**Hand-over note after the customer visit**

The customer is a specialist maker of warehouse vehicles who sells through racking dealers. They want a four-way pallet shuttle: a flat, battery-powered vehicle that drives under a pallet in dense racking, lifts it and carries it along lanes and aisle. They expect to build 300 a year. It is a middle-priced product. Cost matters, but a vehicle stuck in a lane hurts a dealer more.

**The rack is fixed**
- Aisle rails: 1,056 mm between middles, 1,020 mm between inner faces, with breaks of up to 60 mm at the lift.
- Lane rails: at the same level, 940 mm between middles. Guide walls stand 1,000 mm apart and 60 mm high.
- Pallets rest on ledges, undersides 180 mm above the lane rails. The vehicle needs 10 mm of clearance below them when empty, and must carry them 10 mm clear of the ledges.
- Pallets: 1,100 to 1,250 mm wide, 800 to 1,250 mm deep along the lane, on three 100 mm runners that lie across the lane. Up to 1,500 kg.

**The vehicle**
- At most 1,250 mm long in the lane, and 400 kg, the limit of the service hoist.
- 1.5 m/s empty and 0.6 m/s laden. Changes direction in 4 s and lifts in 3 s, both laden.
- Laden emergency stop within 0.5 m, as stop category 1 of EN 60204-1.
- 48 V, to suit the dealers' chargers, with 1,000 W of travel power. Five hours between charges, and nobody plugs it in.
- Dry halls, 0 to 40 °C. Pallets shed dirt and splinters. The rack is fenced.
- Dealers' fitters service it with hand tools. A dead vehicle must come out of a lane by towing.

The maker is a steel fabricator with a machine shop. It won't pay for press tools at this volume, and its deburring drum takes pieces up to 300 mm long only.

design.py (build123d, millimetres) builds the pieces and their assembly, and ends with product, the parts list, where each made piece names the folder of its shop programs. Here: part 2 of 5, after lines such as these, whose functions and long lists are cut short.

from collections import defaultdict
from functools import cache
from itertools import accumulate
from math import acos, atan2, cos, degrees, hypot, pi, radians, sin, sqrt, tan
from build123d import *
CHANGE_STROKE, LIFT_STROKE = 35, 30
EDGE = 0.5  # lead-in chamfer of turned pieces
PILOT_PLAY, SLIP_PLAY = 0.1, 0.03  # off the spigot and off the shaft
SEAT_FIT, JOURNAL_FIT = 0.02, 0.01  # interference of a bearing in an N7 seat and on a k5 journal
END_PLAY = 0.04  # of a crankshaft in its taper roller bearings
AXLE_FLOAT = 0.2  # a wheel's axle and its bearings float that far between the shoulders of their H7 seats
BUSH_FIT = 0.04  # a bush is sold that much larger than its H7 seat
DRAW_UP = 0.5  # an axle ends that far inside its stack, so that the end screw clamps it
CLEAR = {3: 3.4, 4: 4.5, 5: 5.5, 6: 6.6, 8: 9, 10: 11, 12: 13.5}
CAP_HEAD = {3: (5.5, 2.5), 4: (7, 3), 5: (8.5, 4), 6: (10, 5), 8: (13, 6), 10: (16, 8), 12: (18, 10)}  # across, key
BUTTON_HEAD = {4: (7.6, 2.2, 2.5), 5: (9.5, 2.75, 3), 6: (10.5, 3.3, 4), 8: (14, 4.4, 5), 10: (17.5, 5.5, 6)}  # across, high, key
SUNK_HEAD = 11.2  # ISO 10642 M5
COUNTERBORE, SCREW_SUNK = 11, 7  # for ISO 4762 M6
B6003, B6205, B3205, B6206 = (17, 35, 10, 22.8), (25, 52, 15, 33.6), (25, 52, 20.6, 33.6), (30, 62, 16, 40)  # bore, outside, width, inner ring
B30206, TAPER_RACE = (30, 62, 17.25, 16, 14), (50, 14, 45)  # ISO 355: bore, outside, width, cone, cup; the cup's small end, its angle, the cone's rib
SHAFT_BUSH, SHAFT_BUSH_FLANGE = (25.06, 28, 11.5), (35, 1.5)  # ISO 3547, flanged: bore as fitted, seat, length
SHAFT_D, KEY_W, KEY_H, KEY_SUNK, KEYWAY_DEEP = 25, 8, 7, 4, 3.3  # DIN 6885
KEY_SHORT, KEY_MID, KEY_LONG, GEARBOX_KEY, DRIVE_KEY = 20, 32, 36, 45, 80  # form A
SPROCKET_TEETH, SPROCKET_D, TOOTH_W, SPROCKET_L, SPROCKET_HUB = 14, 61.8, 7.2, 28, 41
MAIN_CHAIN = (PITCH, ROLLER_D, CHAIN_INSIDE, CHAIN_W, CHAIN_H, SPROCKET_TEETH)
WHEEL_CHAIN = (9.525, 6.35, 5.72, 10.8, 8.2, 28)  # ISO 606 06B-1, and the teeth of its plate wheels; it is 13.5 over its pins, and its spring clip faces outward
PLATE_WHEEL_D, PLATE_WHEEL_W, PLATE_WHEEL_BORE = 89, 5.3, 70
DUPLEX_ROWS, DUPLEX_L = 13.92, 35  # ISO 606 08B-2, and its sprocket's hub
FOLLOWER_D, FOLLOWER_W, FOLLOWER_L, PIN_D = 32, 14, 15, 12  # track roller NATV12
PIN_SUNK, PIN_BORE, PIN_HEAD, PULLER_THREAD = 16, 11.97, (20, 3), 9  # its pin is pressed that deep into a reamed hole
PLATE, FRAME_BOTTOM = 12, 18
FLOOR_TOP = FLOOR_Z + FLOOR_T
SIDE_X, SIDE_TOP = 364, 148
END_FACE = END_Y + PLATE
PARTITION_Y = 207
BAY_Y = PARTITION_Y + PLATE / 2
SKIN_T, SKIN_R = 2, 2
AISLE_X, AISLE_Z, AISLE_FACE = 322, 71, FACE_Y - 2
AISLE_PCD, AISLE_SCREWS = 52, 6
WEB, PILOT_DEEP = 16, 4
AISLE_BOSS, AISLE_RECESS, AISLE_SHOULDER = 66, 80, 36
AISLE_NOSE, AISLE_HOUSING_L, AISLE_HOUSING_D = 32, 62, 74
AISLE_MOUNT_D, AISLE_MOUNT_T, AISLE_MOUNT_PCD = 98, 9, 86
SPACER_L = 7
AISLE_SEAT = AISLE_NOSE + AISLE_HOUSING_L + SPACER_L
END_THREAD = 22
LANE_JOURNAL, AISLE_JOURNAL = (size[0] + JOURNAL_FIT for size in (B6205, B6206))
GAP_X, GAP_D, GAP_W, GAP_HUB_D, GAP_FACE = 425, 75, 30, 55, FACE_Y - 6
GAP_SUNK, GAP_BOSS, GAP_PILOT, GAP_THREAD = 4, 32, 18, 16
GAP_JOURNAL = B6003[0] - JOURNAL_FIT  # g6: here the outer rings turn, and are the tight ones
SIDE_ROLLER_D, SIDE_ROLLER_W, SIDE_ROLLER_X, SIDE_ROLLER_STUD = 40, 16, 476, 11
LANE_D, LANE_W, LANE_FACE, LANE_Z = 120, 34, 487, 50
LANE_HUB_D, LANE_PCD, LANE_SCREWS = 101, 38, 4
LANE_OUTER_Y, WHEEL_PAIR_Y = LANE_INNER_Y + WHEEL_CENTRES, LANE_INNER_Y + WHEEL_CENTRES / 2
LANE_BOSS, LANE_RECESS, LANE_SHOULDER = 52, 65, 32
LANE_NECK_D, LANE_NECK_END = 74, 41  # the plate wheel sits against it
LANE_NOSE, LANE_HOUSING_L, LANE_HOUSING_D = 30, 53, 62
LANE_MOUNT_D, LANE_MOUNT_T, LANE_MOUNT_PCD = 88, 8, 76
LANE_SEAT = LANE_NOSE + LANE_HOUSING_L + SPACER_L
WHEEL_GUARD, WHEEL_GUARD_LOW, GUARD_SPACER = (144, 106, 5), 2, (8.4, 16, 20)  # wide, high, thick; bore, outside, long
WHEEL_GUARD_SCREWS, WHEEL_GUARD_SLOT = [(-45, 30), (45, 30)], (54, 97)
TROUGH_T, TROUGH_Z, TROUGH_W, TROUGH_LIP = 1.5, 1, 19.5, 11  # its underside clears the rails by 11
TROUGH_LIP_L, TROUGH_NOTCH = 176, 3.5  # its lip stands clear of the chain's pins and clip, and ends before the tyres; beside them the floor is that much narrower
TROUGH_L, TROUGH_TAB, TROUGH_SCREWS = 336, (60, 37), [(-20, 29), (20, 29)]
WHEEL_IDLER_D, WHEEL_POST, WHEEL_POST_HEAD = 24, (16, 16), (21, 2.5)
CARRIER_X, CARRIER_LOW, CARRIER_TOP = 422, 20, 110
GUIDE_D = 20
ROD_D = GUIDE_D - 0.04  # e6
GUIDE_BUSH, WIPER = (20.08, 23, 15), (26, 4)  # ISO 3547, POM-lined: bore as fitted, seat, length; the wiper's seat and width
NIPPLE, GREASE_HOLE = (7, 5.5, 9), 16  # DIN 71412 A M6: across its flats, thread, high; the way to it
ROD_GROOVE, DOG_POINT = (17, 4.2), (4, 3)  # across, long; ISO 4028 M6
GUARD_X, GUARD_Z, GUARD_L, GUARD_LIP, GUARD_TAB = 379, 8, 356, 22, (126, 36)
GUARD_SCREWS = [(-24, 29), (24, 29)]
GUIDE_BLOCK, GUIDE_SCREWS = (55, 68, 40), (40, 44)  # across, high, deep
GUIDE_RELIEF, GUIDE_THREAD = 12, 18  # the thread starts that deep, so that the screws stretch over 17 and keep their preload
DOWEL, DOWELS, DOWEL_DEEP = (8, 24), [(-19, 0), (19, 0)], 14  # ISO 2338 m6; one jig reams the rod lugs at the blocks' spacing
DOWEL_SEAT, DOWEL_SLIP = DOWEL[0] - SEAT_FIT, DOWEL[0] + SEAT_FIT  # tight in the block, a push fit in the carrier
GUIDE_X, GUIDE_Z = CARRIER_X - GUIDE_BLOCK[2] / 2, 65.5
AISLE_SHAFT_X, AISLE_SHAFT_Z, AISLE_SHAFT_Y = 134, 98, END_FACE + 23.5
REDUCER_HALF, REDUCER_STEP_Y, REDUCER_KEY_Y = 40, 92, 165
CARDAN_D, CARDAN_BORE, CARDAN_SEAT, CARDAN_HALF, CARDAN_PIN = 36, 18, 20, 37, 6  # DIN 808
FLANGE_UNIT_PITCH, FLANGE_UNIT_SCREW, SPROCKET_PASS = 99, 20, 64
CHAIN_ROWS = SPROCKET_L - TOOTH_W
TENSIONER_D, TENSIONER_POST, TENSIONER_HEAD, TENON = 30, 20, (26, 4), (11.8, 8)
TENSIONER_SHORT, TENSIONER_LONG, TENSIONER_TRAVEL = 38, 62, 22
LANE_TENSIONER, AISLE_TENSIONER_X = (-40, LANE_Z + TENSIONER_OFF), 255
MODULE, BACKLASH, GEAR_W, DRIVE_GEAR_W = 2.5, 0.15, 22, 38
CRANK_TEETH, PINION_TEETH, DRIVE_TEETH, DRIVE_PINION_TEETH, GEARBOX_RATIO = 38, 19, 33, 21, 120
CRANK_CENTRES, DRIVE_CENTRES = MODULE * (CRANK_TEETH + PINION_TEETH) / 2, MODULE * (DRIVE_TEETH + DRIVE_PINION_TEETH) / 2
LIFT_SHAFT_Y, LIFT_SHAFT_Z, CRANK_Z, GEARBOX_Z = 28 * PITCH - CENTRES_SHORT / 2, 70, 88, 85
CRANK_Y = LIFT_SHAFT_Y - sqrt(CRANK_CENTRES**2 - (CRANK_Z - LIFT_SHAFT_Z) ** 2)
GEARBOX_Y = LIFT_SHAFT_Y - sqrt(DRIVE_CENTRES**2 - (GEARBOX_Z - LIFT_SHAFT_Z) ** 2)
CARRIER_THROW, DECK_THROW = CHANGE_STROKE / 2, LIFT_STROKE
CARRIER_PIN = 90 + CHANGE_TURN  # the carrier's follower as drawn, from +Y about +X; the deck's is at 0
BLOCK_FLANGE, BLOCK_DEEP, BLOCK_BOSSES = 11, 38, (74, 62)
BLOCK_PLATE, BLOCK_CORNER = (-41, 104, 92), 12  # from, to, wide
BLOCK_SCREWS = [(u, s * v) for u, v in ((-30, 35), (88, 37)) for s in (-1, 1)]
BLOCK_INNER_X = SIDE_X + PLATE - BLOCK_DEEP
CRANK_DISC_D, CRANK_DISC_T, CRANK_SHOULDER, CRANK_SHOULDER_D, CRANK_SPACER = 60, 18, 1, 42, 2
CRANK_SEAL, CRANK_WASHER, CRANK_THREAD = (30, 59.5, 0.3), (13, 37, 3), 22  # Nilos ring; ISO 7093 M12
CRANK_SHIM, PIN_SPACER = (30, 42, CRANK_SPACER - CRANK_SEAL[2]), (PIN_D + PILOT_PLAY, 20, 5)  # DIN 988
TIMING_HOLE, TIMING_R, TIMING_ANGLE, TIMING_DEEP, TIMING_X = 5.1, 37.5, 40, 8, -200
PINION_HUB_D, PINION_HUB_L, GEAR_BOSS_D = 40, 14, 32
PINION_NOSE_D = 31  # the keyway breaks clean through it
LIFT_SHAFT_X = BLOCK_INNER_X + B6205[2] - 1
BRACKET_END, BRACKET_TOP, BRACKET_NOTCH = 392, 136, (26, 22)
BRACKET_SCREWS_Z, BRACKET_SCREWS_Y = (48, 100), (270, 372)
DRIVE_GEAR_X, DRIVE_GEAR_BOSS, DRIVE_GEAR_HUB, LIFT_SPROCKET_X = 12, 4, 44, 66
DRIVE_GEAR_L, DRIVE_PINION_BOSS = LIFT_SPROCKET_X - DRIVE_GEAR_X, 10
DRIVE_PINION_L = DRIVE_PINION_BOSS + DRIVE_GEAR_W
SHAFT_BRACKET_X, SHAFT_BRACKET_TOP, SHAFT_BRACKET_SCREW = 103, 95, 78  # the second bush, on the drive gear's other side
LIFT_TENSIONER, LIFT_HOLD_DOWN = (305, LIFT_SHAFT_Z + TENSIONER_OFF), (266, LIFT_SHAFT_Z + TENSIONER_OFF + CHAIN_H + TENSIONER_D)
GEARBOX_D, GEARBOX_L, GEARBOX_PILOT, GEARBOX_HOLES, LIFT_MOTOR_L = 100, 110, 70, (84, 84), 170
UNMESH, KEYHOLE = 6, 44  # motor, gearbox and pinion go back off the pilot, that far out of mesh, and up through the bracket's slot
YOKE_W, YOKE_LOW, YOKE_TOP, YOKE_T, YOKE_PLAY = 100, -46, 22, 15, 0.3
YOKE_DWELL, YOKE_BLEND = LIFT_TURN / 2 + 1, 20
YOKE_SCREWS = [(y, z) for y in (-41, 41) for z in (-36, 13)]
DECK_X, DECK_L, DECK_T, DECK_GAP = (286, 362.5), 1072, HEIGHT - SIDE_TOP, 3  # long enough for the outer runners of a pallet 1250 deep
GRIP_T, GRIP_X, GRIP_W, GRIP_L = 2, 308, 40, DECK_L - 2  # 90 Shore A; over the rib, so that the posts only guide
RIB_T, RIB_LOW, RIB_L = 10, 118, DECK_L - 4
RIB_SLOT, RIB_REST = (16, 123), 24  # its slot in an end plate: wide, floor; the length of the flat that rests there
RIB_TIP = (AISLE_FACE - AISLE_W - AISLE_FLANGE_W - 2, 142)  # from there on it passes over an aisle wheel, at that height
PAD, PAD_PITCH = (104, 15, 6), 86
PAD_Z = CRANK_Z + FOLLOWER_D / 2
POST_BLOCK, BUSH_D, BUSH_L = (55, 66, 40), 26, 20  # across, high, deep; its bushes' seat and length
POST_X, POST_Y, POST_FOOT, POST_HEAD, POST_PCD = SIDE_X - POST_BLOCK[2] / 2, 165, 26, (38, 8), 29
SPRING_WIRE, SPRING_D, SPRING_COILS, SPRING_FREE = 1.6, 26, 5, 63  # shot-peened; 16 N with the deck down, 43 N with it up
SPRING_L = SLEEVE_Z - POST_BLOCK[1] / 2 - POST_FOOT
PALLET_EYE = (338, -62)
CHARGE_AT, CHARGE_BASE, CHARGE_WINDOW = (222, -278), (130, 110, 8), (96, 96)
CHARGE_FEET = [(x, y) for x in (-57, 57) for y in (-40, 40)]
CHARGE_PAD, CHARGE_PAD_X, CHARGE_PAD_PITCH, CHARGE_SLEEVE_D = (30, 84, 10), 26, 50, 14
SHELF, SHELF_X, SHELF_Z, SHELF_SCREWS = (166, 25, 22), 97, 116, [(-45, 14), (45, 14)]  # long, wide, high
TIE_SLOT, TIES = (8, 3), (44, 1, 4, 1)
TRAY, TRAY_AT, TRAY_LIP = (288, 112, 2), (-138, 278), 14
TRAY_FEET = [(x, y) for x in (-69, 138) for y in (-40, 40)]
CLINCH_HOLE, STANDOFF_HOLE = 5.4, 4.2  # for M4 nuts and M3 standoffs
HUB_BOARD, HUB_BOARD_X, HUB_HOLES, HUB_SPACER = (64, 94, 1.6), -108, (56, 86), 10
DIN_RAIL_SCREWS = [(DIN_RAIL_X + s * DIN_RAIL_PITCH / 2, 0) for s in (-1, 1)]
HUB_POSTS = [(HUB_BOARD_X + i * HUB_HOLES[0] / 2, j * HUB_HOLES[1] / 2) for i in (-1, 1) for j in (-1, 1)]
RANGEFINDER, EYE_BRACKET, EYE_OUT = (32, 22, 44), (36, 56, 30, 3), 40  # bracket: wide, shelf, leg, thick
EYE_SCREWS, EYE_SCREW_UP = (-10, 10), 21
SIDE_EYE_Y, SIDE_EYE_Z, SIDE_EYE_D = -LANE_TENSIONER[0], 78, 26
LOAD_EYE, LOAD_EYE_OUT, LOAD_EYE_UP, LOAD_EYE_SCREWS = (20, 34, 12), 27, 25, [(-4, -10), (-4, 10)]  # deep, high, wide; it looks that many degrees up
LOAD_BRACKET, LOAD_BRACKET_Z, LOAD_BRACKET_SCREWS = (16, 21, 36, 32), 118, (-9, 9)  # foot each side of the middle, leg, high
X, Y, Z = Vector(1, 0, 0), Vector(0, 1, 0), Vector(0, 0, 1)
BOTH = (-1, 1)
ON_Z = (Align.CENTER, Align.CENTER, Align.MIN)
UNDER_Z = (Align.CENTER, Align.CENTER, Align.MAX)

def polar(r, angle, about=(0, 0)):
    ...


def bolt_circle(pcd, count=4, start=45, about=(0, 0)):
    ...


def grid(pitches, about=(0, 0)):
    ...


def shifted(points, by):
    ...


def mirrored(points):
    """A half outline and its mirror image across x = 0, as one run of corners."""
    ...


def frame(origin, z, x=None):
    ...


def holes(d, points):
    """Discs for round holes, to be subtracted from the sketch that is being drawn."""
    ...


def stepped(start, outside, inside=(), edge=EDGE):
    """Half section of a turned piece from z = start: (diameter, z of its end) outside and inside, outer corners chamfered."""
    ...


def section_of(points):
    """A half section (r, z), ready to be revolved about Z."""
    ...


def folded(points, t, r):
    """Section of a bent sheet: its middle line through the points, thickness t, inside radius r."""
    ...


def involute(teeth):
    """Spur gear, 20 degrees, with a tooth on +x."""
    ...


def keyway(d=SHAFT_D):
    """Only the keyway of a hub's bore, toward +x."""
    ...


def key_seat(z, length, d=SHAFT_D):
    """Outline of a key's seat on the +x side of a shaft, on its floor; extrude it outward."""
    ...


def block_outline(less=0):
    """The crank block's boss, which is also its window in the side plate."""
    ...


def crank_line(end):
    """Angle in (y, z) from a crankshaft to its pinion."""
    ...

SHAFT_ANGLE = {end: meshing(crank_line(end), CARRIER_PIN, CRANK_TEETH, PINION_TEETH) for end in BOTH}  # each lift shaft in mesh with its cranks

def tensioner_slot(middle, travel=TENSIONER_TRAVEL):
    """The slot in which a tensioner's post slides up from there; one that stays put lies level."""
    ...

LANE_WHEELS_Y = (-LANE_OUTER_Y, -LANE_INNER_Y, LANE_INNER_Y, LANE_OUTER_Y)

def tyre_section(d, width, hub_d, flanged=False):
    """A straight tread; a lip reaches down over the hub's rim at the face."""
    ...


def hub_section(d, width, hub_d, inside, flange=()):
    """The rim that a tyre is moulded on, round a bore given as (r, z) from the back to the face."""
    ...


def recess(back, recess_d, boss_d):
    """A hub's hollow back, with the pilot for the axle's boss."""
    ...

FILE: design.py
@cache
def make_lane_hub():
    """Its neck ends in a spigot for the plate wheel."""
    spigot, back = (PLATE_WHEEL_BORE - PILOT_PLAY) / 2, LANE_NECK_END + PLATE_WHEEL_W
    neck = [(LANE_NECK_D / 2, LANE_W), (LANE_NECK_D / 2, LANE_NECK_END), (spigot, LANE_NECK_END), (spigot, back - EDGE), (spigot - EDGE, back)]
    with BuildPart() as part:
        revolve(hub_section(LANE_D, LANE_W, LANE_HUB_D, recess(back, LANE_RECESS, LANE_BOSS), neck), Axis.Z)
        with Locations(*(frame(p, -Z) for p in bolt_circle(LANE_PCD, LANE_SCREWS))):
            CounterBoreHole(CLEAR[6] / 2, COUNTERBORE / 2, SCREW_SUNK, WEB)
    return part.part


@cache
def make_lane_tyre():
    with BuildPart() as part:
        revolve(tyre_section(LANE_D, LANE_W, LANE_HUB_D), Axis.Z)
    return part.part


@cache
def make_gap_hub():
    """Takes two 6003 bearings, pressed against a lip at its back."""
    bore, lip, floor = (B6003[1] - SEAT_FIT) / 2, B6003[1] / 2 - 3, GAP_SUNK + 2 * B6003[2]
    inside = [(lip + EDGE, GAP_W), (lip, GAP_W - EDGE), (lip, floor), (bore, floor), (bore, 1), (bore + 1, 0)]
    with BuildPart() as part:
        revolve(hub_section(GAP_D, GAP_W, GAP_HUB_D, inside), Axis.Z)
    return part.part


@cache
def make_gap_tyre():
    with BuildPart() as part:
        revolve(tyre_section(GAP_D, GAP_W, GAP_HUB_D), Axis.Z)
    return part.part


GAP_ROOT = GAP_FACE - END_FACE
GAP_NUT = (GAP_ROOT + PLATE - 5, GAP_ROOT + PLATE + 18)  # the thread, with its run-out


@cache
def make_gap_pin():
    with BuildPart() as part:
        revolve(stepped(GAP_SUNK + 0.2, [(GAP_JOURNAL, GAP_SUNK + 2 * B6003[2]), (22, GAP_W + 2), (GAP_BOSS, GAP_ROOT), (GAP_PILOT - SLIP_PLAY, GAP_NUT[0]), (GAP_THREAD, GAP_NUT[1])]), Axis.Z)
        with Locations(frame((0, 0, GAP_SUNK), -Z)):
            Hole(8 / 2, 20)
    return part.part


def housing_section(nose, length, d, bearings, mount_d, mount):
    """A cartridge with a seat at each end, for the wheel's bearing and the inboard one, and a flange from mount[0] to mount[1]."""
    (_, seat, first, _), (_, _, second, _) = bearings
    end = nose + length
    return stepped(nose, [(d - PILOT_PLAY, mount[0]), (mount_d, mount[1]), (d - PILOT_PLAY, end)], [(seat, nose + first), (seat - 6, end - second - AXLE_FLOAT), (seat, end)])


AISLE_MOUNT = (AISLE_FACE - END_FACE - AISLE_MOUNT_T, AISLE_FACE - END_FACE)
LANE_MOUNT = (LANE_FACE - CARRIER_X, LANE_FACE - CARRIER_X + LANE_MOUNT_T)


@cache
def make_aisle_housing():
    with BuildPart() as part:
        revolve(housing_section(AISLE_NOSE, AISLE_HOUSING_L, AISLE_HOUSING_D, (B6206, B6206), AISLE_MOUNT_D, AISLE_MOUNT), Axis.Z)
        with Locations(*bolt_circle(AISLE_MOUNT_PCD)):
            Hole(CLEAR[6] / 2)
    return part.part


@cache
def make_lane_housing():
    with BuildPart() as part:
        revolve(housing_section(LANE_NOSE, LANE_HOUSING_L, LANE_HOUSING_D, (B3205, B6205), LANE_MOUNT_D, LANE_MOUNT), Axis.Z)
        with Locations(*bolt_circle(LANE_MOUNT_PCD)):
            Hole(CLEAR[6] / 2)
    return part.part


@cache
def make_aisle_axle():
    end = AISLE_SEAT + SPROCKET_L - DRAW_UP
    with BuildPart() as part:
        revolve(stepped(WEB, [(AISLE_BOSS - PILOT_PLAY, AISLE_NOSE - 2), (AISLE_SHOULDER, AISLE_NOSE), (AISLE_JOURNAL, AISLE_SEAT - SPACER_L - EDGE), (SHAFT_D, end)]), Axis.Z)
        with Locations(*bolt_circle(AISLE_PCD, AISLE_SCREWS, 0)):
            Hole(6 / 2)
        with Locations((0, 0, end)):
            Hole(10 / 2, END_THREAD)
        extrude(key_seat(AISLE_SEAT + SPROCKET_L / 2, KEY_SHORT), amount=KEY_H, dir=X, mode=Mode.SUBTRACT)
    return part.part


def lane_axle_section(*tail):
    return stepped(WEB, [(LANE_BOSS - PILOT_PLAY, LANE_NOSE - 2), (LANE_SHOULDER, LANE_NOSE), *tail])


@cache
def make_idle_axle():
    """Of an outer wheel, whose hub is driven by a chain: the axle only carries it."""
    end = LANE_NOSE + LANE_HOUSING_L - DRAW_UP
    with BuildPart() as part:
        revolve(lane_axle_section((LANE_JOURNAL, end)), Axis.Z)
        with Locations(*bolt_circle(LANE_PCD, LANE_SCREWS)):
            Hole(6 / 2)
        with Locations((0, 0, end)):
            Hole(10 / 2, END_THREAD)
    return part.part


@cache
def make_driven_axle():
    end = LANE_SEAT + SPROCKET_L - DRAW_UP
    with BuildPart() as part:
        revolve(lane_axle_section((LANE_JOURNAL, end)), Axis.Z)
        with Locations(*bolt_circle(LANE_PCD, LANE_SCREWS)):
            Hole(6 / 2)
        with Locations((0, 0, end)):
            Hole(10 / 2, END_THREAD)
        extrude(key_seat(LANE_SEAT + SPROCKET_L / 2, KEY_SHORT), amount=KEY_H, dir=X, mode=Mode.SUBTRACT)
    return part.part


@cache
def make_cardan_axle():
    end = LANE_SEAT + SPROCKET_L
    with BuildPart() as part:
        revolve(lane_axle_section((LANE_JOURNAL, end), (CARDAN_BORE - SLIP_PLAY, end + CARDAN_SEAT)), Axis.Z)
        with Locations(*bolt_circle(LANE_PCD, LANE_SCREWS)):
            Hole(6 / 2)
        with Locations(frame((0, 0, end + CARDAN_SEAT / 2), X)):
            Hole(CARDAN_PIN / 2)
        extrude(key_seat(LANE_SEAT + SPROCKET_L / 2, KEY_SHORT), amount=KEY_H, dir=X, mode=Mode.SUBTRACT)
    return part.part


def ring(bore, outside, length, edge=0.3):
    with BuildPart() as part:
        revolve(stepped(0, [(outside, length)], [(bore, length)], edge), Axis.Z)
    return part.part


@cache
def make_aisle_spacer():
    return ring(SHAFT_D + PILOT_PLAY, AISLE_SHOULDER, SPACER_L)


@cache
def make_lane_spacer():
    return ring(SHAFT_D + PILOT_PLAY, LANE_SHOULDER, SPACER_L)


@cache
def make_aisle_tube():
    """Between the two inner rings, so that the end screw's force passes the balls by."""
    return ring(B6206[0] + PILOT_PLAY, AISLE_SHOULDER, AISLE_HOUSING_L - 2 * B6206[2])


@cache
def make_lane_tube():
    return ring(B6205[0] + PILOT_PLAY, LANE_SHOULDER, LANE_HOUSING_L - B3205[2] - B6205[2])


AISLE_ROW_Y = AISLE_FACE - AISLE_SEAT  # outer face of the aisle sprockets
AISLE_SHAFT_KEYS = [(-AISLE_ROW_Y + SPROCKET_L / 2, KEY_SHORT), (REDUCER_KEY_Y, KEY_LONG), (AISLE_ROW_Y - SPROCKET_L / 2, KEY_SHORT)]
PINION_L = CRANK_SPACER + GEAR_W + PINION_HUB_L
PINION_KEY_X = BLOCK_INNER_X - PINION_L / 2
MIDDLE_KEY = (DRIVE_GEAR_X + 2 + DRIVE_KEY / 2, DRIVE_KEY)  # in front, one key takes gear and sprocket
LIFT_SHAFT_KEYS = {end: [(-PINION_KEY_X, KEY_MID), *[MIDDLE_KEY] * (end < 0), (PINION_KEY_X, KEY_MID)] for end in BOTH}


def long_shaft(half, keys):
    with BuildPart(mode=Mode.PRIVATE) as part:
        revolve(stepped(-half, [(SHAFT_D, half)]), Axis.Z)
        for z, length in keys:
            extrude(key_seat(z, length), amount=KEY_H, dir=X, mode=Mode.SUBTRACT)
    return part.part


@cache
def make_aisle_shaft():
    return long_shaft(AISLE_SHAFT_Y, AISLE_SHAFT_KEYS)


def lift_shaft(end):
    """Its timing hole stands upright when the cranks are at 0."""
    with BuildPart() as part:
        add(long_shaft(LIFT_SHAFT_X, LIFT_SHAFT_KEYS[end]))
        with Locations(frame((0, 0, TIMING_X), polar(1, 90 - SHAFT_ANGLE[end]))):
            Hole(TIMING_HOLE / 2)
    return part.part


@cache
def make_lift_shaft():
    return lift_shaft(-1)


@cache
def make_rear_lift_shaft():
    return lift_shaft(1)


def tensioner_post(length):
    """Its tenon slides in a slot of the wall at z = 0, and one screw from behind clamps it."""
    with BuildPart() as part:
        revolve(stepped(-TENON[1], [(TENSIONER_POST, length), (TENSIONER_HEAD[0], length + TENSIONER_HEAD[1])]), Axis.Z)
        with Locations(*((0, s * (TENON[0] + TENSIONER_POST) / 2) for s in BOTH)):
            Box(TENSIONER_POST, TENSIONER_POST, TENON[1], align=UNDER_Z, mode=Mode.SUBTRACT)
        with Locations(frame((0, 0, -TENON[1]), -Z)):
            Hole(8 / 2, END_THREAD)
    return part.part


@cache
def make_short_post():
    return tensioner_post(TENSIONER_SHORT)


@cache
def make_long_post():
    return tensioner_post(TENSIONER_LONG)


@cache
def make_wheel_post():
    """A screw through the wheel guard's slot clamps its foot, at z = 0."""
    with BuildPart() as part:
        revolve(stepped(0, [WHEEL_POST, (WHEEL_POST_HEAD[0], WHEEL_POST[1] + WHEEL_POST_HEAD[1])]), Axis.Z)
        with Locations(frame((0, 0, 0), -Z)):
            Hole(8 / 2, 13)
    return part.part


IDLER_PLAY = 0.5


def sleeve(bore, outside, length):
    with BuildPart() as part:
        revolve(stepped(0, [(outside, length)]), Axis.Z)
        Hole(bore / 2)
    return part.part


def idler(length, d=TENSIONER_D, post=TENSIONER_POST):
    """The chain's plates run on it; it is free to turn on its post."""
    return sleeve(post + IDLER_PLAY, d, length - IDLER_PLAY)


@cache
def make_short_idler():
    return idler(TENSIONER_SHORT)


@cache
def make_long_idler():
    return idler(TENSIONER_LONG)


@cache
def make_wheel_idler():
    return idler(WHEEL_POST[1], WHEEL_IDLER_D, WHEEL_POST[0])


# ---------------------------------------------------------------- carriers
@cache
def make_carrier():
    with BuildPart() as part:
        with BuildSketch():
            with Locations((0, (CARRIER_LOW + CARRIER_TOP) / 2)):
                Rectangle(2 * LANE_OUTER_Y + LANE_MOUNT_D - 20, CARRIER_TOP - CARRIER_LOW)
            chamfer(vertices().group_by(Axis.Y)[-1], 20)
            with Locations(*((y, LANE_Z) for y in LANE_WHEELS_Y)):
                Circle(LANE_MOUNT_D / 2 + 2)
                Circle(LANE_HOUSING_D / 2, mode=Mode.SUBTRACT)
            add(holes(6, [p for y in LANE_WHEELS_Y for p in bolt_circle(LANE_MOUNT_PCD, about=(y, LANE_Z))]), mode=Mode.SUBTRACT)
            for end in BOTH:
                with Locations((end * CRANK_Y, CRANK_Z)):  # the roller's pin runs in this window
                    SlotArc(yoke_track(), FOLLOWER_D + 4, mode=Mode.SUBTRACT)
                add(holes(8, shifted(YOKE_SCREWS, (end * CRANK_Y, CRANK_Z)) + shifted(WHEEL_GUARD_SCREWS, (end * WHEEL_PAIR_Y, 0))), mode=Mode.SUBTRACT)
                add(holes(5, shifted(TROUGH_SCREWS, (end * WHEEL_PAIR_Y, 0))), mode=Mode.SUBTRACT)
                add(holes(DOWEL_SLIP, shifted(DOWELS, (end * PARTITION_Y, GUIDE_Z))), mode=Mode.SUBTRACT)
                add(holes(GREASE_HOLE, [(end * PARTITION_Y, GUIDE_Z)]), mode=Mode.SUBTRACT)
            add(tensioner_slot(LANE_TENSIONER), mode=Mode.SUBTRACT)
            add(holes(5, GUARD_SCREWS), mode=Mode.SUBTRACT)
            add(holes(SIDE_EYE_D, [(SIDE_EYE_Y, SIDE_EYE_Z - CHANGE_STROKE)]), mode=Mode.SUBTRACT)
        extrude(amount=PLATE)
        with Locations(*((y, z, PLATE) for end in BOTH for y, z in grid(GUIDE_SCREWS, (end * PARTITION_Y, GUIDE_Z)))):
            CounterBoreHole(CLEAR[6] / 2, COUNTERBORE / 2, SCREW_SUNK)
    return part.part


def yoke_track():
    """Path of the follower's middle in the yoke: an arc about the crankshaft, where the carrier dwells, that eases off at both ends."""
    swing = FOLLOWER_D / 2 + YOKE_BLEND
    turn = polar(CARRIER_THROW, YOKE_DWELL - 90)
    centre = polar(CARRIER_THROW + swing, YOKE_DWELL - 90)
    last = degrees(acos((CARRIER_THROW + 1 - centre[0]) / swing))
    mid, tip = polar(swing, (last + 90 + YOKE_DWELL) / 2, centre), polar(swing, last, centre)
    with BuildLine(mode=Mode.PRIVATE) as track:
        ThreePointArc((-tip[0], tip[1]), (-mid[0], mid[1]), (-turn[0], turn[1]))
        ThreePointArc((-turn[0], turn[1]), (0, -CARRIER_THROW), turn)
        ThreePointArc(turn, mid, tip)
    return track.wire()


@cache
def make_yoke():
    """The origin is the crankshaft's axis with the carrier down."""
    with BuildPart() as part:
        with BuildSketch():
            with Locations((0, (YOKE_LOW + YOKE_TOP) / 2)):
                RectangleRounded(YOKE_W, YOKE_TOP - YOKE_LOW, 5)
            with Locations((0, YOKE_PLAY / 2)):
                SlotArc(yoke_track(), FOLLOWER_D + YOKE_PLAY, mode=Mode.SUBTRACT)
            add(holes(CLEAR[8], YOKE_SCREWS), mode=Mode.SUBTRACT)
        extrude(amount=YOKE_T)
    return part.part


def block_mouths(block):
    """The two ends of a block's bore, looking out."""
    return [frame((0, s * block[1] / 2, block[2] / 2), Y * s) for s in BOTH]


@cache
def make_guide_block():
    """Guides a carrier on its rod: two bushes behind wipers, with a grease room between them. It stands on its mounting face,
    where two dowels take the yokes' side thrust and four screws the wheels' moment."""
    with BuildPart() as part:
        Box(*GUIDE_BLOCK, align=ON_Z)
        with Locations(*block_mouths(GUIDE_BLOCK)):
            CounterBoreHole(GUIDE_BUSH[1] / 2, WIPER[0] / 2, WIPER[1])
            for d, deep in ((WIPER[0], 0), (GUIDE_BUSH[1], WIPER[1])):
                with Locations((0, 0, -deep)):
                    Cone(d / 2, d / 2 + EDGE, EDGE, align=UNDER_Z, mode=Mode.SUBTRACT)
        with Locations(*(frame(p, -Z) for p in grid(GUIDE_SCREWS))):
            CounterBoreHole(6 / 2, CLEAR[6] / 2, GUIDE_RELIEF, GUIDE_RELIEF + GUIDE_THREAD)
        with Locations(*(frame(p, -Z) for p in DOWELS)):
            Hole(DOWEL_SEAT / 2, DOWEL_DEEP)
        with Locations(*((*p, DOWEL_DEEP) for p in DOWELS)):
            Cone(DOWEL_SEAT / 2, 0, 0.3 * DOWEL[0], align=ON_Z, mode=Mode.SUBTRACT)  # the drill's point
        with Locations(frame((0, 0), -Z)):
            Hole(6 / 2, GUIDE_BLOCK[2] / 2)
    return part.part


@cache
def make_guide_rod():
    """Induction-hardened shafting, 60 HRC. A set screw's dog point in the groove keeps it from sliding out."""
    core, wide = ROD_GROOVE
    low = SIDE_TOP - PLATE / 2 - FRAME_BOTTOM - wide / 2
    with BuildPart() as part:
        revolve(stepped(0, [(ROD_D, SIDE_TOP - FRAME_BOTTOM - 0.5)]), Axis.Z)
        revolve(stepped(low, [(GUIDE_D + 1, low + wide)], [(core, low + wide)], 0), Axis.Z, mode=Mode.SUBTRACT)
    return part.part


GUARD_LINE = [(GUARD_X + SKIN_T / 2, GUARD_LIP), (GUARD_X + SKIN_T / 2, GUARD_Z + SKIN_T / 2), (CARRIER_X - SKIN_T / 2, GUARD_Z + SKIN_T / 2), (CARRIER_X - SKIN_T / 2, GUARD_TAB[1])]


@cache
def make_chain_guard():
    """A trough under a carrier's chain; its tab stands between the two axle housings."""
    with BuildPart() as part:
        extrude(Plane.XZ * folded(GUARD_LINE, SKIN_T, SKIN_R), amount=GUARD_L / 2, both=True)
        with BuildSketch():
            with Locations(*((CARRIER_X, s * (GUARD_L + GUARD_TAB[0]) / 2) for s in BOTH)):
                RectangleRounded(2 * LANE_MOUNT_T + 4, GUARD_L, 2)
        extrude(amount=GUARD_TAB[1], mode=Mode.SUBTRACT)
        with Locations(*(frame((CARRIER_X, *p), X) for p in GUARD_SCREWS)):
            Hole(CLEAR[5] / 2, SKIN_T)
    return part.part


TROUGH_WALL, TROUGH_FLOOR = CARRIER_X + PLATE + TROUGH_T / 2, TROUGH_Z + TROUGH_T / 2
TROUGH_X = TROUGH_WALL + TROUGH_W - TROUGH_T
TROUGH_LINE = [(TROUGH_WALL, TROUGH_TAB[1]), (TROUGH_WALL, TROUGH_FLOOR), (TROUGH_X, TROUGH_FLOOR), (TROUGH_X, TROUGH_LIP)]


@cache
def make_wheel_trough():
    """Lies 1 under a wheel chain and reaches past the middles of both plate wheels: it carries the slack strand, and catches the grease that it drops."""
    with BuildPart() as part:
        extrude(Plane.XZ * folded(TROUGH_LINE, TROUGH_T, TROUGH_T), amount=TROUGH_L / 2, both=True)
        with BuildSketch(Plane.YZ.offset(TROUGH_WALL)):
            with Locations(*((s * (TROUGH_L + TROUGH_TAB[0]) / 2, TROUGH_LIP) for s in BOTH)):
                RectangleRounded(TROUGH_L, TROUGH_TAB[1], 4, align=(Align.CENTER, Align.MIN))
            add(holes(CLEAR[5], TROUGH_SCREWS))
        extrude(amount=TROUGH_T, both=True, mode=Mode.SUBTRACT)
        with BuildSketch():
            with Locations(*((TROUGH_X + TROUGH_T / 2, s * (TROUGH_L + TROUGH_LIP_L) / 2) for s in BOTH)):
                RectangleRounded(2 * TROUGH_NOTCH, TROUGH_L, TROUGH_T / 2)
        extrude(amount=TROUGH_LIP, mode=Mode.SUBTRACT)
    return part.part

@cache
def make_wheel_guard():
    """Stands between two lane wheels, outside their chain, and carries its idler. A grease gun reaches the guide block through it."""
    wide, high, thick = WHEEL_GUARD
    with BuildPart() as part:
        with BuildSketch():
            with Locations((0, WHEEL_GUARD_LOW + high / 2)):
                RectangleRounded(wide, high, 8)
            with Locations((0, sum(WHEEL_GUARD_SLOT) / 2)):
                SlotOverall(WHEEL_GUARD_SLOT[1] - WHEEL_GUARD_SLOT[0], CLEAR[8], rotation=90, mode=Mode.SUBTRACT)
            add(holes(CLEAR[8], WHEEL_GUARD_SCREWS), mode=Mode.SUBTRACT)
            add(holes(GREASE_HOLE, [(s * (WHEEL_PAIR_Y - PARTITION_Y), GUIDE_Z) for s in BOTH]), mode=Mode.SUBTRACT)
        extrude(amount=thick)
    return part.part


# ---------------------------------------------------------------- lift gearing
CRANK_SEAT, SHAFT_SEAT = (size[1] - SEAT_FIT for size in (B30206, B6205))
CUP_SUNK, CRANK_JOURNAL = B30206[2] + END_PLAY / 2, B30206[0] + JOURNAL_FIT
CRANK_TUBE = (B30206[0] + PILOT_PLAY, 37, BLOCK_FLANGE + BLOCK_DEEP - 2 * B30206[3])


@cache
def make_crank_block():
    """Holds a crankshaft and the end of a lift shaft at the gears' centre distance. z = 0 is the side plate's outer face.
    The crankshaft's bearings stand back to back, which sets their load centres 42 apart."""
    with BuildPart() as part:
        with BuildSketch():
            with Locations(((BLOCK_PLATE[0] + BLOCK_PLATE[1]) / 2, 0)):
                RectangleRounded(BLOCK_PLATE[1] - BLOCK_PLATE[0], BLOCK_PLATE[2], BLOCK_CORNER)
            add(holes(CLEAR[8], BLOCK_SCREWS), mode=Mode.SUBTRACT)
        extrude(amount=BLOCK_FLANGE)
        extrude(block_outline(PILOT_PLAY), amount=BLOCK_DEEP, dir=-Z)
        chamfer(edges().group_by(Axis.Z)[0], 2 * EDGE)
        with Locations(*(frame((*polar(TIMING_R, s * TIMING_ANGLE), -BLOCK_DEEP), -Z) for s in BOTH)):
            Hole(TIMING_HOLE / 2, TIMING_DEEP)
        with Locations(frame((0, 0, -BLOCK_DEEP), -Z), (0, 0, BLOCK_FLANGE)):
            CounterBoreHole(B30206[1] / 2 - 3, CRANK_SEAT / 2, CUP_SUNK)
            Cone(CRANK_SEAT / 2, CRANK_SEAT / 2 + EDGE, EDGE, align=UNDER_Z, mode=Mode.SUBTRACT)
        with Locations(frame((CRANK_CENTRES, 0, -BLOCK_DEEP), -Z)):
            CounterBoreHole(B6205[1] / 2 - 3, SHAFT_SEAT / 2, B6205[2], B6205[2] + 3)
            Cone(SHAFT_SEAT / 2, SHAFT_SEAT / 2 + EDGE, EDGE, align=UNDER_Z, mode=Mode.SUBTRACT)
    return part.part


@cache
def make_crank_tube():
    """Keeps the two cones apart, and takes the end screw's force. It is ground to suit its block and bearings, which sets the end play."""
    return ring(*CRANK_TUBE)


CRANK_FACE = BLOCK_FLANGE + CRANK_SHOULDER + CRANK_DISC_T
CRANK_END = -BLOCK_DEEP - CRANK_SPACER - GEAR_W  # the gear's inner face
CRANK_KEY_SEAT = (CRANK_END + GEAR_W / 2, GEAR_W + KEY_W)  # open at the shaft's end, for a square-ended key


@cache
def make_crankshaft():
    """Its disc carries the carrier's follower, in line with the keyway. A screw in its tail clamps the gear, the cones, their tube and their seals."""
    with BuildPart() as part:
        revolve(stepped(CRANK_END + DRAW_UP, [(CRANK_JOURNAL, BLOCK_FLANGE + CRANK_SEAL[2]), (CRANK_SHOULDER_D, BLOCK_FLANGE + CRANK_SHOULDER), (CRANK_DISC_D, CRANK_FACE)]), Axis.Z)
        with Locations((CARRIER_THROW, 0, CRANK_FACE)):
            Hole(PIN_BORE / 2, PIN_SUNK + EDGE)
        with Locations(frame((0, 0, CRANK_END + DRAW_UP), -Z)):
            Hole(12 / 2, CRANK_THREAD)
        extrude(key_seat(*CRANK_KEY_SEAT, B30206[0]), amount=KEY_H, dir=X, mode=Mode.SUBTRACT)
    return part.part


@cache
def make_crank_gear():
    """It is case-hardened. Also the deck's crank; the roller's pin goes in from either face. One timing hole serves in front, the other at the rear."""
    with BuildPart() as part:
        extrude(involute(CRANK_TEETH), amount=GEAR_W, dir=Z)
        with Locations(frame((0, 0, 0), -Z), (0, 0, GEAR_W)):
            CounterSinkHole(B30206[0] / 2, B30206[0] / 2 + EDGE, counter_sink_angle=90)
        extrude(keyway(B30206[0]), amount=GEAR_W, mode=Mode.SUBTRACT)
        with Locations(polar(DECK_THROW, -CARRIER_PIN)):
            Hole(PIN_BORE / 2)
        with Locations(*(polar(TIMING_R, crank_line(end) - TIMING_ANGLE - CARRIER_PIN) for end in BOTH)):
            Hole(TIMING_HOLE / 2)
    return part.part


PIN_JOURNAL = PIN_D + JOURNAL_FIT


def roller_pin(grip):
    """One plain, ground shank carries the track roller and goes on into the crank; z = 0 is under the head, which is tapped for a puller."""
    with BuildPart() as part:
        revolve(stepped(-grip - PIN_SUNK, [(PIN_JOURNAL, 0), PIN_HEAD]), Axis.Z)
        with Locations((0, 0, PIN_HEAD[1])):
            Hole(6 / 2, PULLER_THREAD)
    return part.part


@cache
def make_roller_pin():
    return roller_pin(FOLLOWER_L)


@cache
def make_deck_pin():
    return roller_pin(FOLLOWER_L + PIN_SPACER[2])


@cache
def make_pin_spacer():
    return sleeve(*PIN_SPACER)


@cache
def make_pinion():
    """Its nose, at z = 0, bears on the bearing's inner ring."""
    with BuildPart() as part:
        extrude(Pos(0, 0, CRANK_SPACER) * involute(PINION_TEETH), amount=GEAR_W, dir=Z)
        revolve(stepped(0, [(PINION_NOSE_D, CRANK_SPACER + 1), (PINION_HUB_D, PINION_L)]), Axis.Z)
        with Locations(frame((0, 0, 0), -Z), (0, 0, PINION_L)):
            CounterSinkHole(SHAFT_D / 2, SHAFT_D / 2 + EDGE, counter_sink_angle=90)
        extrude(keyway(), amount=PINION_L, mode=Mode.SUBTRACT)
        with Locations(frame((0, PINION_HUB_D / 2, PINION_L - PINION_HUB_L / 2), Y)):
            Hole(6 / 2, PINION_HUB_D / 2)
    return part.part


def drive_gear(teeth, boss, hub_d, length):
    with BuildPart() as part:
        extrude(Pos(0, 0, boss) * involute(teeth), amount=DRIVE_GEAR_W, dir=Z)
        revolve(stepped(0, [(hub_d, length)]), Axis.Z)
        with Locations(frame((0, 0, 0), -Z), (0, 0, length)):
            CounterSinkHole(SHAFT_D / 2, SHAFT_D / 2 + EDGE, counter_sink_angle=90)
        extrude(keyway(), amount=length, mode=Mode.SUBTRACT)
    return part.part


@cache
def make_drive_gear():
    return drive_gear(DRIVE_TEETH, DRIVE_GEAR_BOSS, DRIVE_GEAR_HUB, DRIVE_GEAR_L)


@cache
def make_drive_pinion():
    return drive_gear(DRIVE_PINION_TEETH, DRIVE_PINION_BOSS, PINION_HUB_D, DRIVE_PINION_L)


NOTCH_Y, NOTCH_Z = BAY_Y + BRACKET_NOTCH[0], BRACKET_TOP - BRACKET_NOTCH[1]
HIGH_BRACKET = [(BRACKET_END, BRACKET_TOP - 45), (BRACKET_END - 45, BRACKET_TOP), (NOTCH_Y, BRACKET_TOP), (NOTCH_Y, NOTCH_Z), (BAY_Y, NOTCH_Z)]  # the notch passes cables


def lift_bracket(top, screws_z, *openings):
    """Steadies a lift shaft in a bush; top is its upper outline, from the far end to the partition."""
    with BuildPart() as part:
        with BuildSketch():
            Polygon((BAY_Y, FLOOR_TOP + 7), (BAY_Y + 7, FLOOR_TOP), (BRACKET_END, FLOOR_TOP), *top, align=None)
            for opening in (holes(SHAFT_BUSH[1], [(LIFT_SHAFT_Y, LIFT_SHAFT_Z)]), *openings):
                add(opening, mode=Mode.SUBTRACT)
        extrude(amount=PLATE)
        with Locations(*(frame((BAY_Y, z, PLATE / 2), -X) for z in screws_z), *(frame((y, FLOOR_TOP, PLATE / 2), -Y) for y in BRACKET_SCREWS_Y)):
            Hole(8 / 2, 16)
    return part.part


def keyhole():
    """The slot over the gearbox's seat, through which the pinion's boss lifts out."""
    with BuildSketch(mode=Mode.PRIVATE) as sketch:
        with Locations((GEARBOX_Y - UNMESH, GEARBOX_Z)):
            Rectangle(KEYHOLE, BRACKET_TOP, align=(Align.CENTER, Align.MIN))
    return sketch.sketch_local


def gearbox_bracket(bore):
    seat = (GEARBOX_Y, GEARBOX_Z)
    return lift_bracket(HIGH_BRACKET, BRACKET_SCREWS_Z, holes(bore, [seat]), keyhole(), holes(8, grid(GEARBOX_HOLES, seat)))


@cache
def make_gearbox_bracket():
    return gearbox_bracket(GEARBOX_PILOT)


@cache
def make_tensioner_bracket():
    return lift_bracket(HIGH_BRACKET, BRACKET_SCREWS_Z, tensioner_slot(LIFT_TENSIONER), tensioner_slot(LIFT_HOLD_DOWN, 0))


@cache
def make_shaft_bracket():
    return lift_bracket([(BRACKET_END, SHAFT_BRACKET_TOP - 15), (BRACKET_END - 15, SHAFT_BRACKET_TOP), (BAY_Y, SHAFT_BRACKET_TOP)], [SHAFT_BRACKET_SCREW])


# ---------------------------------------------------------------- decks; the plate is drawn where the right one lies, its underside at z = 0
def post_screws(end):
    return bolt_circle(POST_PCD, about=(POST_X, end * POST_Y))


@cache
def make_deck():
    """A narrow beam, so that no pallet can bear far from its rib."""
    with BuildPart() as part:
        with BuildSketch():
            with Locations((sum(DECK_X) / 2, 0)):
                RectangleRounded(DECK_X[1] - DECK_X[0], DECK_L, DECK_GAP)
        extrude(amount=DECK_T)
        with Locations(*((x, y, DECK_T) for end in BOTH for x, y in post_screws(end))):
            CounterSinkHole(CLEAR[5] / 2, SUNK_HEAD / 2, counter_sink_angle=90)
        with Locations(PALLET_EYE):
            Hole(12 / 2)
    return part.part


@cache
def make_deck_rib():
    """It runs out under the pallet's outer runners. Lowered, it rests on both partitions and both end plates."""
    lobe = PAD[0] / 2
    seat = PAD_Z + PAD[2]
    with BuildPart() as part:
        with BuildSketch():
            Polygon(*mirrored([(CRANK_Y - lobe, RIB_LOW), (CRANK_Y - lobe, seat), (CRANK_Y + lobe, seat), (CRANK_Y + lobe + 12, RIB_LOW),
                               (END_FACE - RIB_REST, RIB_SLOT[1]), (END_FACE, RIB_SLOT[1]), RIB_TIP, (RIB_L / 2, RIB_TIP[1]), (RIB_L / 2, SIDE_TOP)]), align=None)
            fillet([v for v in vertices() if abs(v.X) == RIB_TIP[0]], RIB_T)
        extrude(amount=RIB_T)
        with Locations(*(frame((end * CRANK_Y + s * PAD_PITCH / 2, seat, RIB_T / 2), -Y) for end in BOTH for s in BOTH)):
            Hole(5 / 2, 12)
    return part.part


@cache
def make_wear_pad():
    """The deck's follower runs on its face at z = 0."""
    with BuildPart() as part:
        with BuildSketch():
            RectangleRounded(*PAD[:2], 3)
        extrude(amount=PAD[2])
        with Locations(*(frame((s * PAD_PITCH / 2, 0, 0), -Z) for s in BOTH)):
            CounterSinkHole(CLEAR[5] / 2, SUNK_HEAD / 2, counter_sink_angle=90)
    return part.part


@cache
def make_deck_post():
    """z runs down from the deck."""
    length = SIDE_TOP - POST_FOOT
    with BuildPart() as part:
        revolve(stepped(0, [POST_HEAD, (ROD_D, length)]), Axis.Z)
        with Locations(*bolt_circle(POST_PCD)):
            Hole(5 / 2)
        with Locations((0, 0, length)):
            Hole(10 / 2, END_THREAD)
    return part.part


@cache
def make_post_block():
    """Two bushes guide a deck's post in the frame. It stands on its mounting face, and is screwed from outside once it sits on its post, which lines it up."""
    with BuildPart() as part:
        Box(*POST_BLOCK, align=ON_Z)
        with Locations(*block_mouths(POST_BLOCK)):
            CounterSinkHole(BUSH_D / 2, BUSH_D / 2 + EDGE, counter_sink_angle=90)
        with Locations(*(frame(p, -Z) for p in grid(GUIDE_SCREWS))):
            Hole(6 / 2, GUIDE_THREAD)
    return part.part


@cache
def make_deck_spring():
    return ring(SPRING_D - 2 * SPRING_WIRE, SPRING_D, SPRING_L, 0)


@cache
def make_grip_strip():
    with BuildPart() as part:
        with BuildSketch():
            with Locations((GRIP_X, 0)):
                RectangleRounded(GRIP_W, GRIP_L, 3)
        extrude(amount=GRIP_T)
    return part.part


# ---------------------------------------------------------------- mounts for the electrics
TRAY_LINE = mirrored([((TRAY[2] - TRAY[1]) / 2, TRAY_LIP), ((TRAY[2] - TRAY[1]) / 2, TRAY[2] / 2)])
EYE_LINE = [(EYE_BRACKET[3] / 2, EYE_BRACKET[2]), (EYE_BRACKET[3] / 2, EYE_BRACKET[3] / 2), (EYE_BRACKET[1], EYE_BRACKET[3] / 2)]
SHELF_LINE = [(SKIN_T / 2, SHELF[2]), (SKIN_T / 2, SKIN_T / 2), (SHELF[1], SKIN_T / 2)]
LOAD_LINE = [(LOAD_BRACKET[0], SKIN_T / 2), (SKIN_T / 2 - LOAD_BRACKET[1], SKIN_T / 2), (SKIN_T / 2 - LOAD_BRACKET[1], LOAD_BRACKET[2])]
LOAD_EYE_AT = frame((-LOAD_BRACKET[1], LOAD_EYE_OUT, 0), -X, (0, *polar(1, LOAD_EYE_UP)))  # the sensor's side, on its bracket


@cache
def make_tray():
    with BuildPart() as part:
        extrude(Plane.YZ * folded(TRAY_LINE, TRAY[2], SKIN_R), amount=TRAY[0] / 2, both=True)
        with Locations(*TRAY_FEET):
            Hole(CLEAR[5] / 2)
        with Locations(*DIN_RAIL_SCREWS):
            Hole(CLINCH_HOLE / 2)
        with Locations(*HUB_POSTS):
            Hole(STANDOFF_HOLE / 2)
    return part.part


@cache
def make_hub_board():
    """Fuses the 24 V rail into its branches, and drives the horn."""
    with BuildPart() as part:
        with BuildSketch():
            Rectangle(*HUB_BOARD[:2])
            add(holes(3.2, grid(HUB_HOLES)), mode=Mode.SUBTRACT)
        extrude(amount=HUB_BOARD[2])
    return part.part


@cache
def make_eye_bracket():
    """Its leg stands on the wall at y = 0; a rangefinder hangs under its shelf."""
    width, *_, t = EYE_BRACKET
    with BuildPart() as part:
        extrude(Plane.YZ * folded(EYE_LINE, t, t), amount=width / 2, both=True)
        with Locations(*(frame((x, 0, EYE_SCREW_UP), Y) for x in EYE_SCREWS)):
            Hole(CLEAR[5] / 2)
        with Locations(*((x, EYE_OUT) for x in EYE_SCREWS)):
            Hole(CLEAR[4] / 2)
    return part.part


@cache
def make_load_bracket():
    """Its foot stands on the end plate at y = 0; the load sensor sits outside its leg."""
    with BuildPart() as part:
        extrude(folded(LOAD_LINE, SKIN_T, SKIN_R), amount=LOAD_BRACKET[3] / 2, both=True)
        with Locations(*(frame((x, SKIN_T, 0), Y) for x in LOAD_BRACKET_SCREWS)):
            Hole(CLEAR[5] / 2, SKIN_T)
        with Locations(*(LOAD_EYE_AT * Pos(*p) for p in LOAD_EYE_SCREWS)):
            Hole(CLEAR[3] / 2, SKIN_T)
    return part.part


@cache
def make_cable_shelf():
    """On a partition at y = 0: it carries the cables over the lift chain and the aisle shaft, tied through its slots."""
    length, wide, _ = SHELF
    with BuildPart() as part:
        extrude(Plane.YZ * folded(SHELF_LINE, SKIN_T, SKIN_R), amount=length / 2, both=True)
        with Locations(*(frame((x, 0, z), Y) for x, z in SHELF_SCREWS)):
            Hole(CLEAR[5] / 2)
        with BuildSketch():
            with Locations((0, wide / 2)), GridLocations(*TIES):
                SlotOverall(*TIE_SLOT)
        extrude(amount=SKIN_T, mode=Mode.SUBTRACT)
    return part.part


@cache
def make_charge_base():
    with BuildPart() as part:
        with BuildSketch():
            RectangleRounded(*CHARGE_BASE[:2], 6)
            add(holes(CLEAR[5], CHARGE_FEET), mode=Mode.SUBTRACT)
            add(holes(CHARGE_SLEEVE_D + EDGE, grid((2 * CHARGE_PAD_X, CHARGE_PAD_PITCH))), mode=Mode.SUBTRACT)
        extrude(amount=CHARGE_BASE[2])
    return part.part


@cache
def make_charge_pad():
    with BuildPart() as part:
        Box(*CHARGE_PAD, align=UNDER_Z)
        with Locations(*((0, s * CHARGE_PAD_PITCH / 2) for s in BOTH)):
            Hole(6 / 2)
    return part.part


@cache
def make_charge_sleeve():
    """Takes the current from a pad up to its cable lug, and the screw's force past the base."""
    return sleeve(CLEAR[6], CHARGE_SLEEVE_D, CHARGE_BASE[2])


# ---------------------------------------------------------------- bought: fasteners and machine elements
def socket(across, z):
    with BuildSketch(mode=Mode.PRIVATE) as sketch:
        RegularPolygon(across / 2, 6, major_radius=False)
    return Pos(0, 0, z) * sketch.sketch_local


def shank(d, length):
    return [(0, -length), (d / 2 - 0.1 * min(d, 5), -length), (d / 2, -length + 0.1 * min(d, 5))]


@cache
def make_cap_screw(d, length):
    head, key = CAP_HEAD[d]
    with BuildPart() as part:
        revolve(section_of([*shank(d, length), (d / 2, 0), (head / 2, 0), (head / 2, 0.9 * d), (head / 2 - 0.1 * d, d), (0, d)]), Axis.Z)
        extrude(socket(key, d), amount=-0.55 * d, mode=Mode.SUBTRACT)
    return part.part


@cache
def make_button_screw(d, length):
    head, high, key = BUTTON_HEAD[d]
    with BuildPart() as part:
        revolve(section_of([*shank(d, length), (d / 2, 0), (head / 2, 0), (head / 2, 0.15 * high), (0.43 * head, 0.45 * high), (0.22 * head, high), (0, high)]), Axis.Z)
        extrude(socket(key, high), amount=-0.7 * high, mode=Mode.SUBTRACT)
    return part.part


@cache
def make_sunk_screw(length):
    with BuildPart() as part:
        revolve(section_of([*shank(5, length), (2.5, 2.5 - SUNK_HEAD / 2), (SUNK_HEAD / 2, 0), (0, 0)]), Axis.Z)
        extrude(socket(3, 0), amount=-2.2, mode=Mode.SUBTRACT)
    return part.part


@cache
def make_set_screw(length):
    with BuildPart() as part:
        revolve(section_of([*shank(6, length), (3, 0), (0, 0)]), Axis.Z)
        extrude(socket(3, 0), amount=-3, mode=Mode.SUBTRACT)
    return part.part


@cache
def make_dog_screw(length):
    point, long = DOG_POINT
    with BuildPart() as part:
        revolve(stepped(-length, [(point, long - length), (6, 0)], edge=0), Axis.Z)
        extrude(socket(3, 0), amount=-3, mode=Mode.SUBTRACT)
    return part.part


@cache
def make_hex_bolt(length):
    with BuildPart() as part:
        revolve(section_of([*shank(8, length), (4, 0), (0, 0)]), Axis.Z)
        extrude(socket(13, 0), amount=5.3)
    return part.part


@cache
def make_nut(d, across, high):
    with BuildPart() as part:
        extrude(socket(across, 0), amount=high)
        Hole(d / 2)
    return part.part


@cache
def make_washer(bore, outside, thick):
    return ring(bore, outside, thick, 0)


@cache
def make_spacer_post(d, across, length, stud):
    """Hexagon spacer, a stud below and a tapped hole above."""
    with BuildPart() as part:
        extrude(socket(across, 0), amount=length)
        Cylinder(d / 2, stud, align=UNDER_Z)
        with Locations((0, 0, length)):
            Hole(d / 2, 7)
    return part.part


@cache
def make_clinch_nut():
    with BuildPart() as part:
        revolve(stepped(-0.9, [(CLINCH_HOLE, 0), (7.9, 2)], [(4, 2)], 0), Axis.Z)
    return part.part


@cache
def make_standoff():
    return ring(3, STANDOFF_HOLE, TRAY[2] + HUB_SPACER, 0)


@cache
def make_key(length):
    """It lies as in its shaft, on the +x side of the Z axis."""
    with BuildPart() as part:
        extrude(key_seat(0, length), amount=KEY_H, dir=X)
    return part.part


@cache
def make_crank_key():
    """Square-ended, as long as the gear is wide."""
    with BuildPart() as part:
        with Locations((B30206[0] / 2 - KEY_SUNK, 0)):
            Box(KEY_H, KEY_W, GEAR_W, align=(Align.MIN, Align.CENTER, Align.CENTER))
    return part.part


@cache
def make_seal_ring():
    """Clamped to the cone at z = 0; its rim, which wipes the cup, is drawn just clear"""
    bore, outside, thick = CRANK_SEAL
    rim = B30206[4] - B30206[2] + 0.1
    with BuildPart() as part:
        revolve(stepped(rim, [(outside, thick)], [(outside - 2 * thick, 0), (bore, thick)], 0), Axis.Z)
    return part.part


@cache
def make_spring_pin():
    with BuildPart() as part:
        Cylinder(CARDAN_PIN / 2, CARDAN_D - 1)
    return part.part


def race(bearing, play=0):
    """Outside of an inner ring, with the track of its balls or rollers."""
    *_, width, d = bearing
    return [(d + 10 * play, width / 3 + play), (d - 3 + 2 * play, 2 * width / 3 - play), (d + 10 * play, width)]


@cache
def make_inner_ring(bearing):
    bore, _, width, _ = bearing
    with BuildPart() as part:
        revolve(stepped(0, race(bearing), [(bore, width)]), Axis.Z)
    return part.part


@cache
def make_outer_ring(bearing):
    """Its balls or rollers are drawn as one rib, which runs in the inner ring's track"""
    _, outside, width, _ = bearing
    with BuildPart() as part:
        revolve(stepped(0, [(outside, width)], race(bearing, 0.05)), Axis.Z)
    return part.part


def on_raceway(z):
    """A point (r, z) of a taper roller bearing's cup; z = 0 is the cone's back face."""
    return TAPER_RACE[0] / 2 + (B30206[2] - z) * tan(radians(TAPER_RACE[1])), z


@cache
def make_taper_cone():
    """Its rollers and their cage are drawn as one body"""
    (bore, _, width, cone, cup), rib = B30206, TAPER_RACE[2] / 2
    start, end, r = width - cup + EDGE, cone - 1, bore / 2
    with BuildPart() as part:
        revolve(section_of([(r, EDGE), (r + EDGE, 0), (rib, 0), (rib, start), on_raceway(start), on_raceway(end), (rib - 3, end), (rib - 3, cone), (r + EDGE, cone), (r, cone - EDGE)]), Axis.Z)
    return part.part


@cache
def make_taper_cup():
    _, outside, width, _, cup = B30206
    front, r = width - cup, outside / 2
    with BuildPart() as part:
        revolve(section_of([on_raceway(front), (r - EDGE, front), (r, front + EDGE), (r, width - EDGE), (r - EDGE, width), on_raceway(width)]), Axis.Z)
    return part.part


@cache
def make_shaft_bush():
    """z = 0 is under its flange."""
    (bore, seat, length), (flange, thick) = SHAFT_BUSH, SHAFT_BUSH_FLANGE
    with BuildPart() as part:
        revolve(stepped(thick - length, [(seat + BUSH_FIT, 0), (flange, thick)], [(bore, thick)], 0.3), Axis.Z)
    return part.part


@cache
def make_bush():
    return ring(GUIDE_D, BUSH_D + BUSH_FIT, BUSH_L, 0.5)


@cache
def make_guide_bush():
    bore, seat, length = GUIDE_BUSH
    return ring(bore, seat + BUSH_FIT, length)


@cache
def make_wiper():
    """Its lip, toward z = 0, is drawn as it lies on the rod"""
    outside, wide, lip = (WIPER[0] + BUSH_FIT) / 2, WIPER[1], ROD_D / 2
    with BuildPart() as part:
        revolve(section_of([(lip, 0), (outside, 0), (outside, wide - EDGE), (outside - EDGE, wide), (lip + 1, wide), (lip + 1, wide / 2), (lip, EDGE)]), Axis.Z)
    return part.part


@cache
def make_grease_nipple():
    across, thread, high = NIPPLE
    with BuildPart() as part:
        extrude(socket(across, 0), amount=3)
        revolve(stepped(-thread, [(6, 1), (5, high - 3.5), (6.5, high)], edge=1), Axis.Z)
        Hole(1)
    return part.part


@cache
def make_dowel():
    d, length = DOWEL
    with BuildPart() as part:
        revolve(stepped(0, [(d, length)], edge=d / 10), Axis.Z)
    return part.part


@cache
def make_follower_inner():
    """Inner ring and side washers of a track roller."""
    with BuildPart() as part:
        revolve(stepped(0, [(23, 1.5), (20, FOLLOWER_L - 1.5), (23, FOLLOWER_L)], [(PIN_D, FOLLOWER_L)], 0.3), Axis.Z)
    return part.part


@cache
def make_follower_ring():
    side = (FOLLOWER_L - FOLLOWER_W) / 2
    with BuildPart() as part:
        revolve(stepped(side, [(FOLLOWER_D, side + FOLLOWER_W)], [(23.2, 1.6), (20.1, FOLLOWER_L - 1.6), (23.2, side + FOLLOWER_W)]), Axis.Z)
    return part.part


@cache
def make_side_roller_stud():
    """Its thread below z = 0, a collar, the race and a head with a hexagon socket."""
    top = 2 + SIDE_ROLLER_W
    with BuildPart() as part:
        revolve(stepped(-SIDE_ROLLER_STUD, [(10, 0), (24, 2), (20, top - 1), (24, top)], edge=0.3), Axis.Z)
        extrude(socket(6, top), amount=-5, mode=Mode.SUBTRACT)
    return part.part


@cache
def make_side_roller():
    top = 2 + SIDE_ROLLER_W
    with BuildPart() as part:
        revolve(stepped(2.1, [(SIDE_ROLLER_D, top)], [(20.1, top - 1.1), (24.2, top)]), Axis.Z)
    return part.part


@cache
def make_flange_unit():
    with BuildPart() as part:
        with BuildSketch():
            Polygon(*mirrored([(18, -28), (56, -12), (56, 12), (18, 28)]), align=None)
            Circle(34)
            with Locations(*((s * FLANGE_UNIT_PITCH / 2, 0) for s in BOTH)):
                Circle(14)
                Circle(CLEAR[10] / 2, mode=Mode.SUBTRACT)
        extrude(amount=13)
        Cylinder(32, 16, align=ON_Z)
        revolve(stepped(0, [(34.2, 2), (40.2, 14), (34.2, 16)], edge=0), Axis.Z, mode=Mode.SUBTRACT)
    return part.part


@cache
def make_flange_unit_ring():
    with BuildPart() as part:
        revolve(stepped(0.5, [(34, 2.1), (40, 13.9), (34, 27)], [(SHAFT_D, 27)], 0), Axis.Z)
        with Locations(frame((0, 17, FLANGE_UNIT_SCREW), Y)):
            Hole(6 / 2, 17)
    return part.part


def tooth_rim(chain, d):
    """Outline of a sprocket for that chain, with a gap between two teeth on +x."""
    pitch, roller, *_, teeth = chain
    seat, flare = roller / 2 + 0.1, 24
    with BuildSketch(mode=Mode.PRIVATE) as sketch:
        Circle(d / 2)
        with PolarLocations(pitch / 2 / sin(pi / teeth), teeth):
            Circle(seat, mode=Mode.SUBTRACT)
            Polygon(polar(seat, 90 + flare), polar(seat, -90 - flare), polar(6, -flare, polar(seat, -90 - flare)), polar(6, flare, polar(seat, 90 + flare)), align=None, mode=Mode.SUBTRACT)
    return sketch.sketch_local


@cache
def make_plate_wheel():
    with BuildPart() as part:
        extrude(tooth_rim(WHEEL_CHAIN, PLATE_WHEEL_D), amount=PLATE_WHEEL_W, dir=Z)
        Hole(PLATE_WHEEL_BORE / 2)
    return part.part


def sprocket(rows, length, screw_z):
    """A gap between two teeth, and the keyway, lie on +x; the set screw on +y."""
    with BuildPart() as part:
        for z in rows:
            extrude(Pos(0, 0, z) * tooth_rim(MAIN_CHAIN, SPROCKET_D), amount=TOOTH_W, dir=Z)
        Cylinder(SPROCKET_HUB / 2, length, align=ON_Z)
        Hole(SHAFT_D / 2)
        extrude(keyway(), amount=length, mode=Mode.SUBTRACT)
        with Locations(frame((0, SPROCKET_HUB / 2, screw_z), Y)):
            Hole(6 / 2, SPROCKET_HUB / 2)
    return part.part


SPROCKET_SCREW, DUPLEX_SCREW = (SPROCKET_L + TOOTH_W) / 2, DUPLEX_L - 5


@cache
def make_sprocket():
    return sprocket([0], SPROCKET_L, SPROCKET_SCREW)


@cache
def make_twin_sprocket():
    return sprocket([0, CHAIN_ROWS], SPROCKET_L, SPROCKET_L / 2)
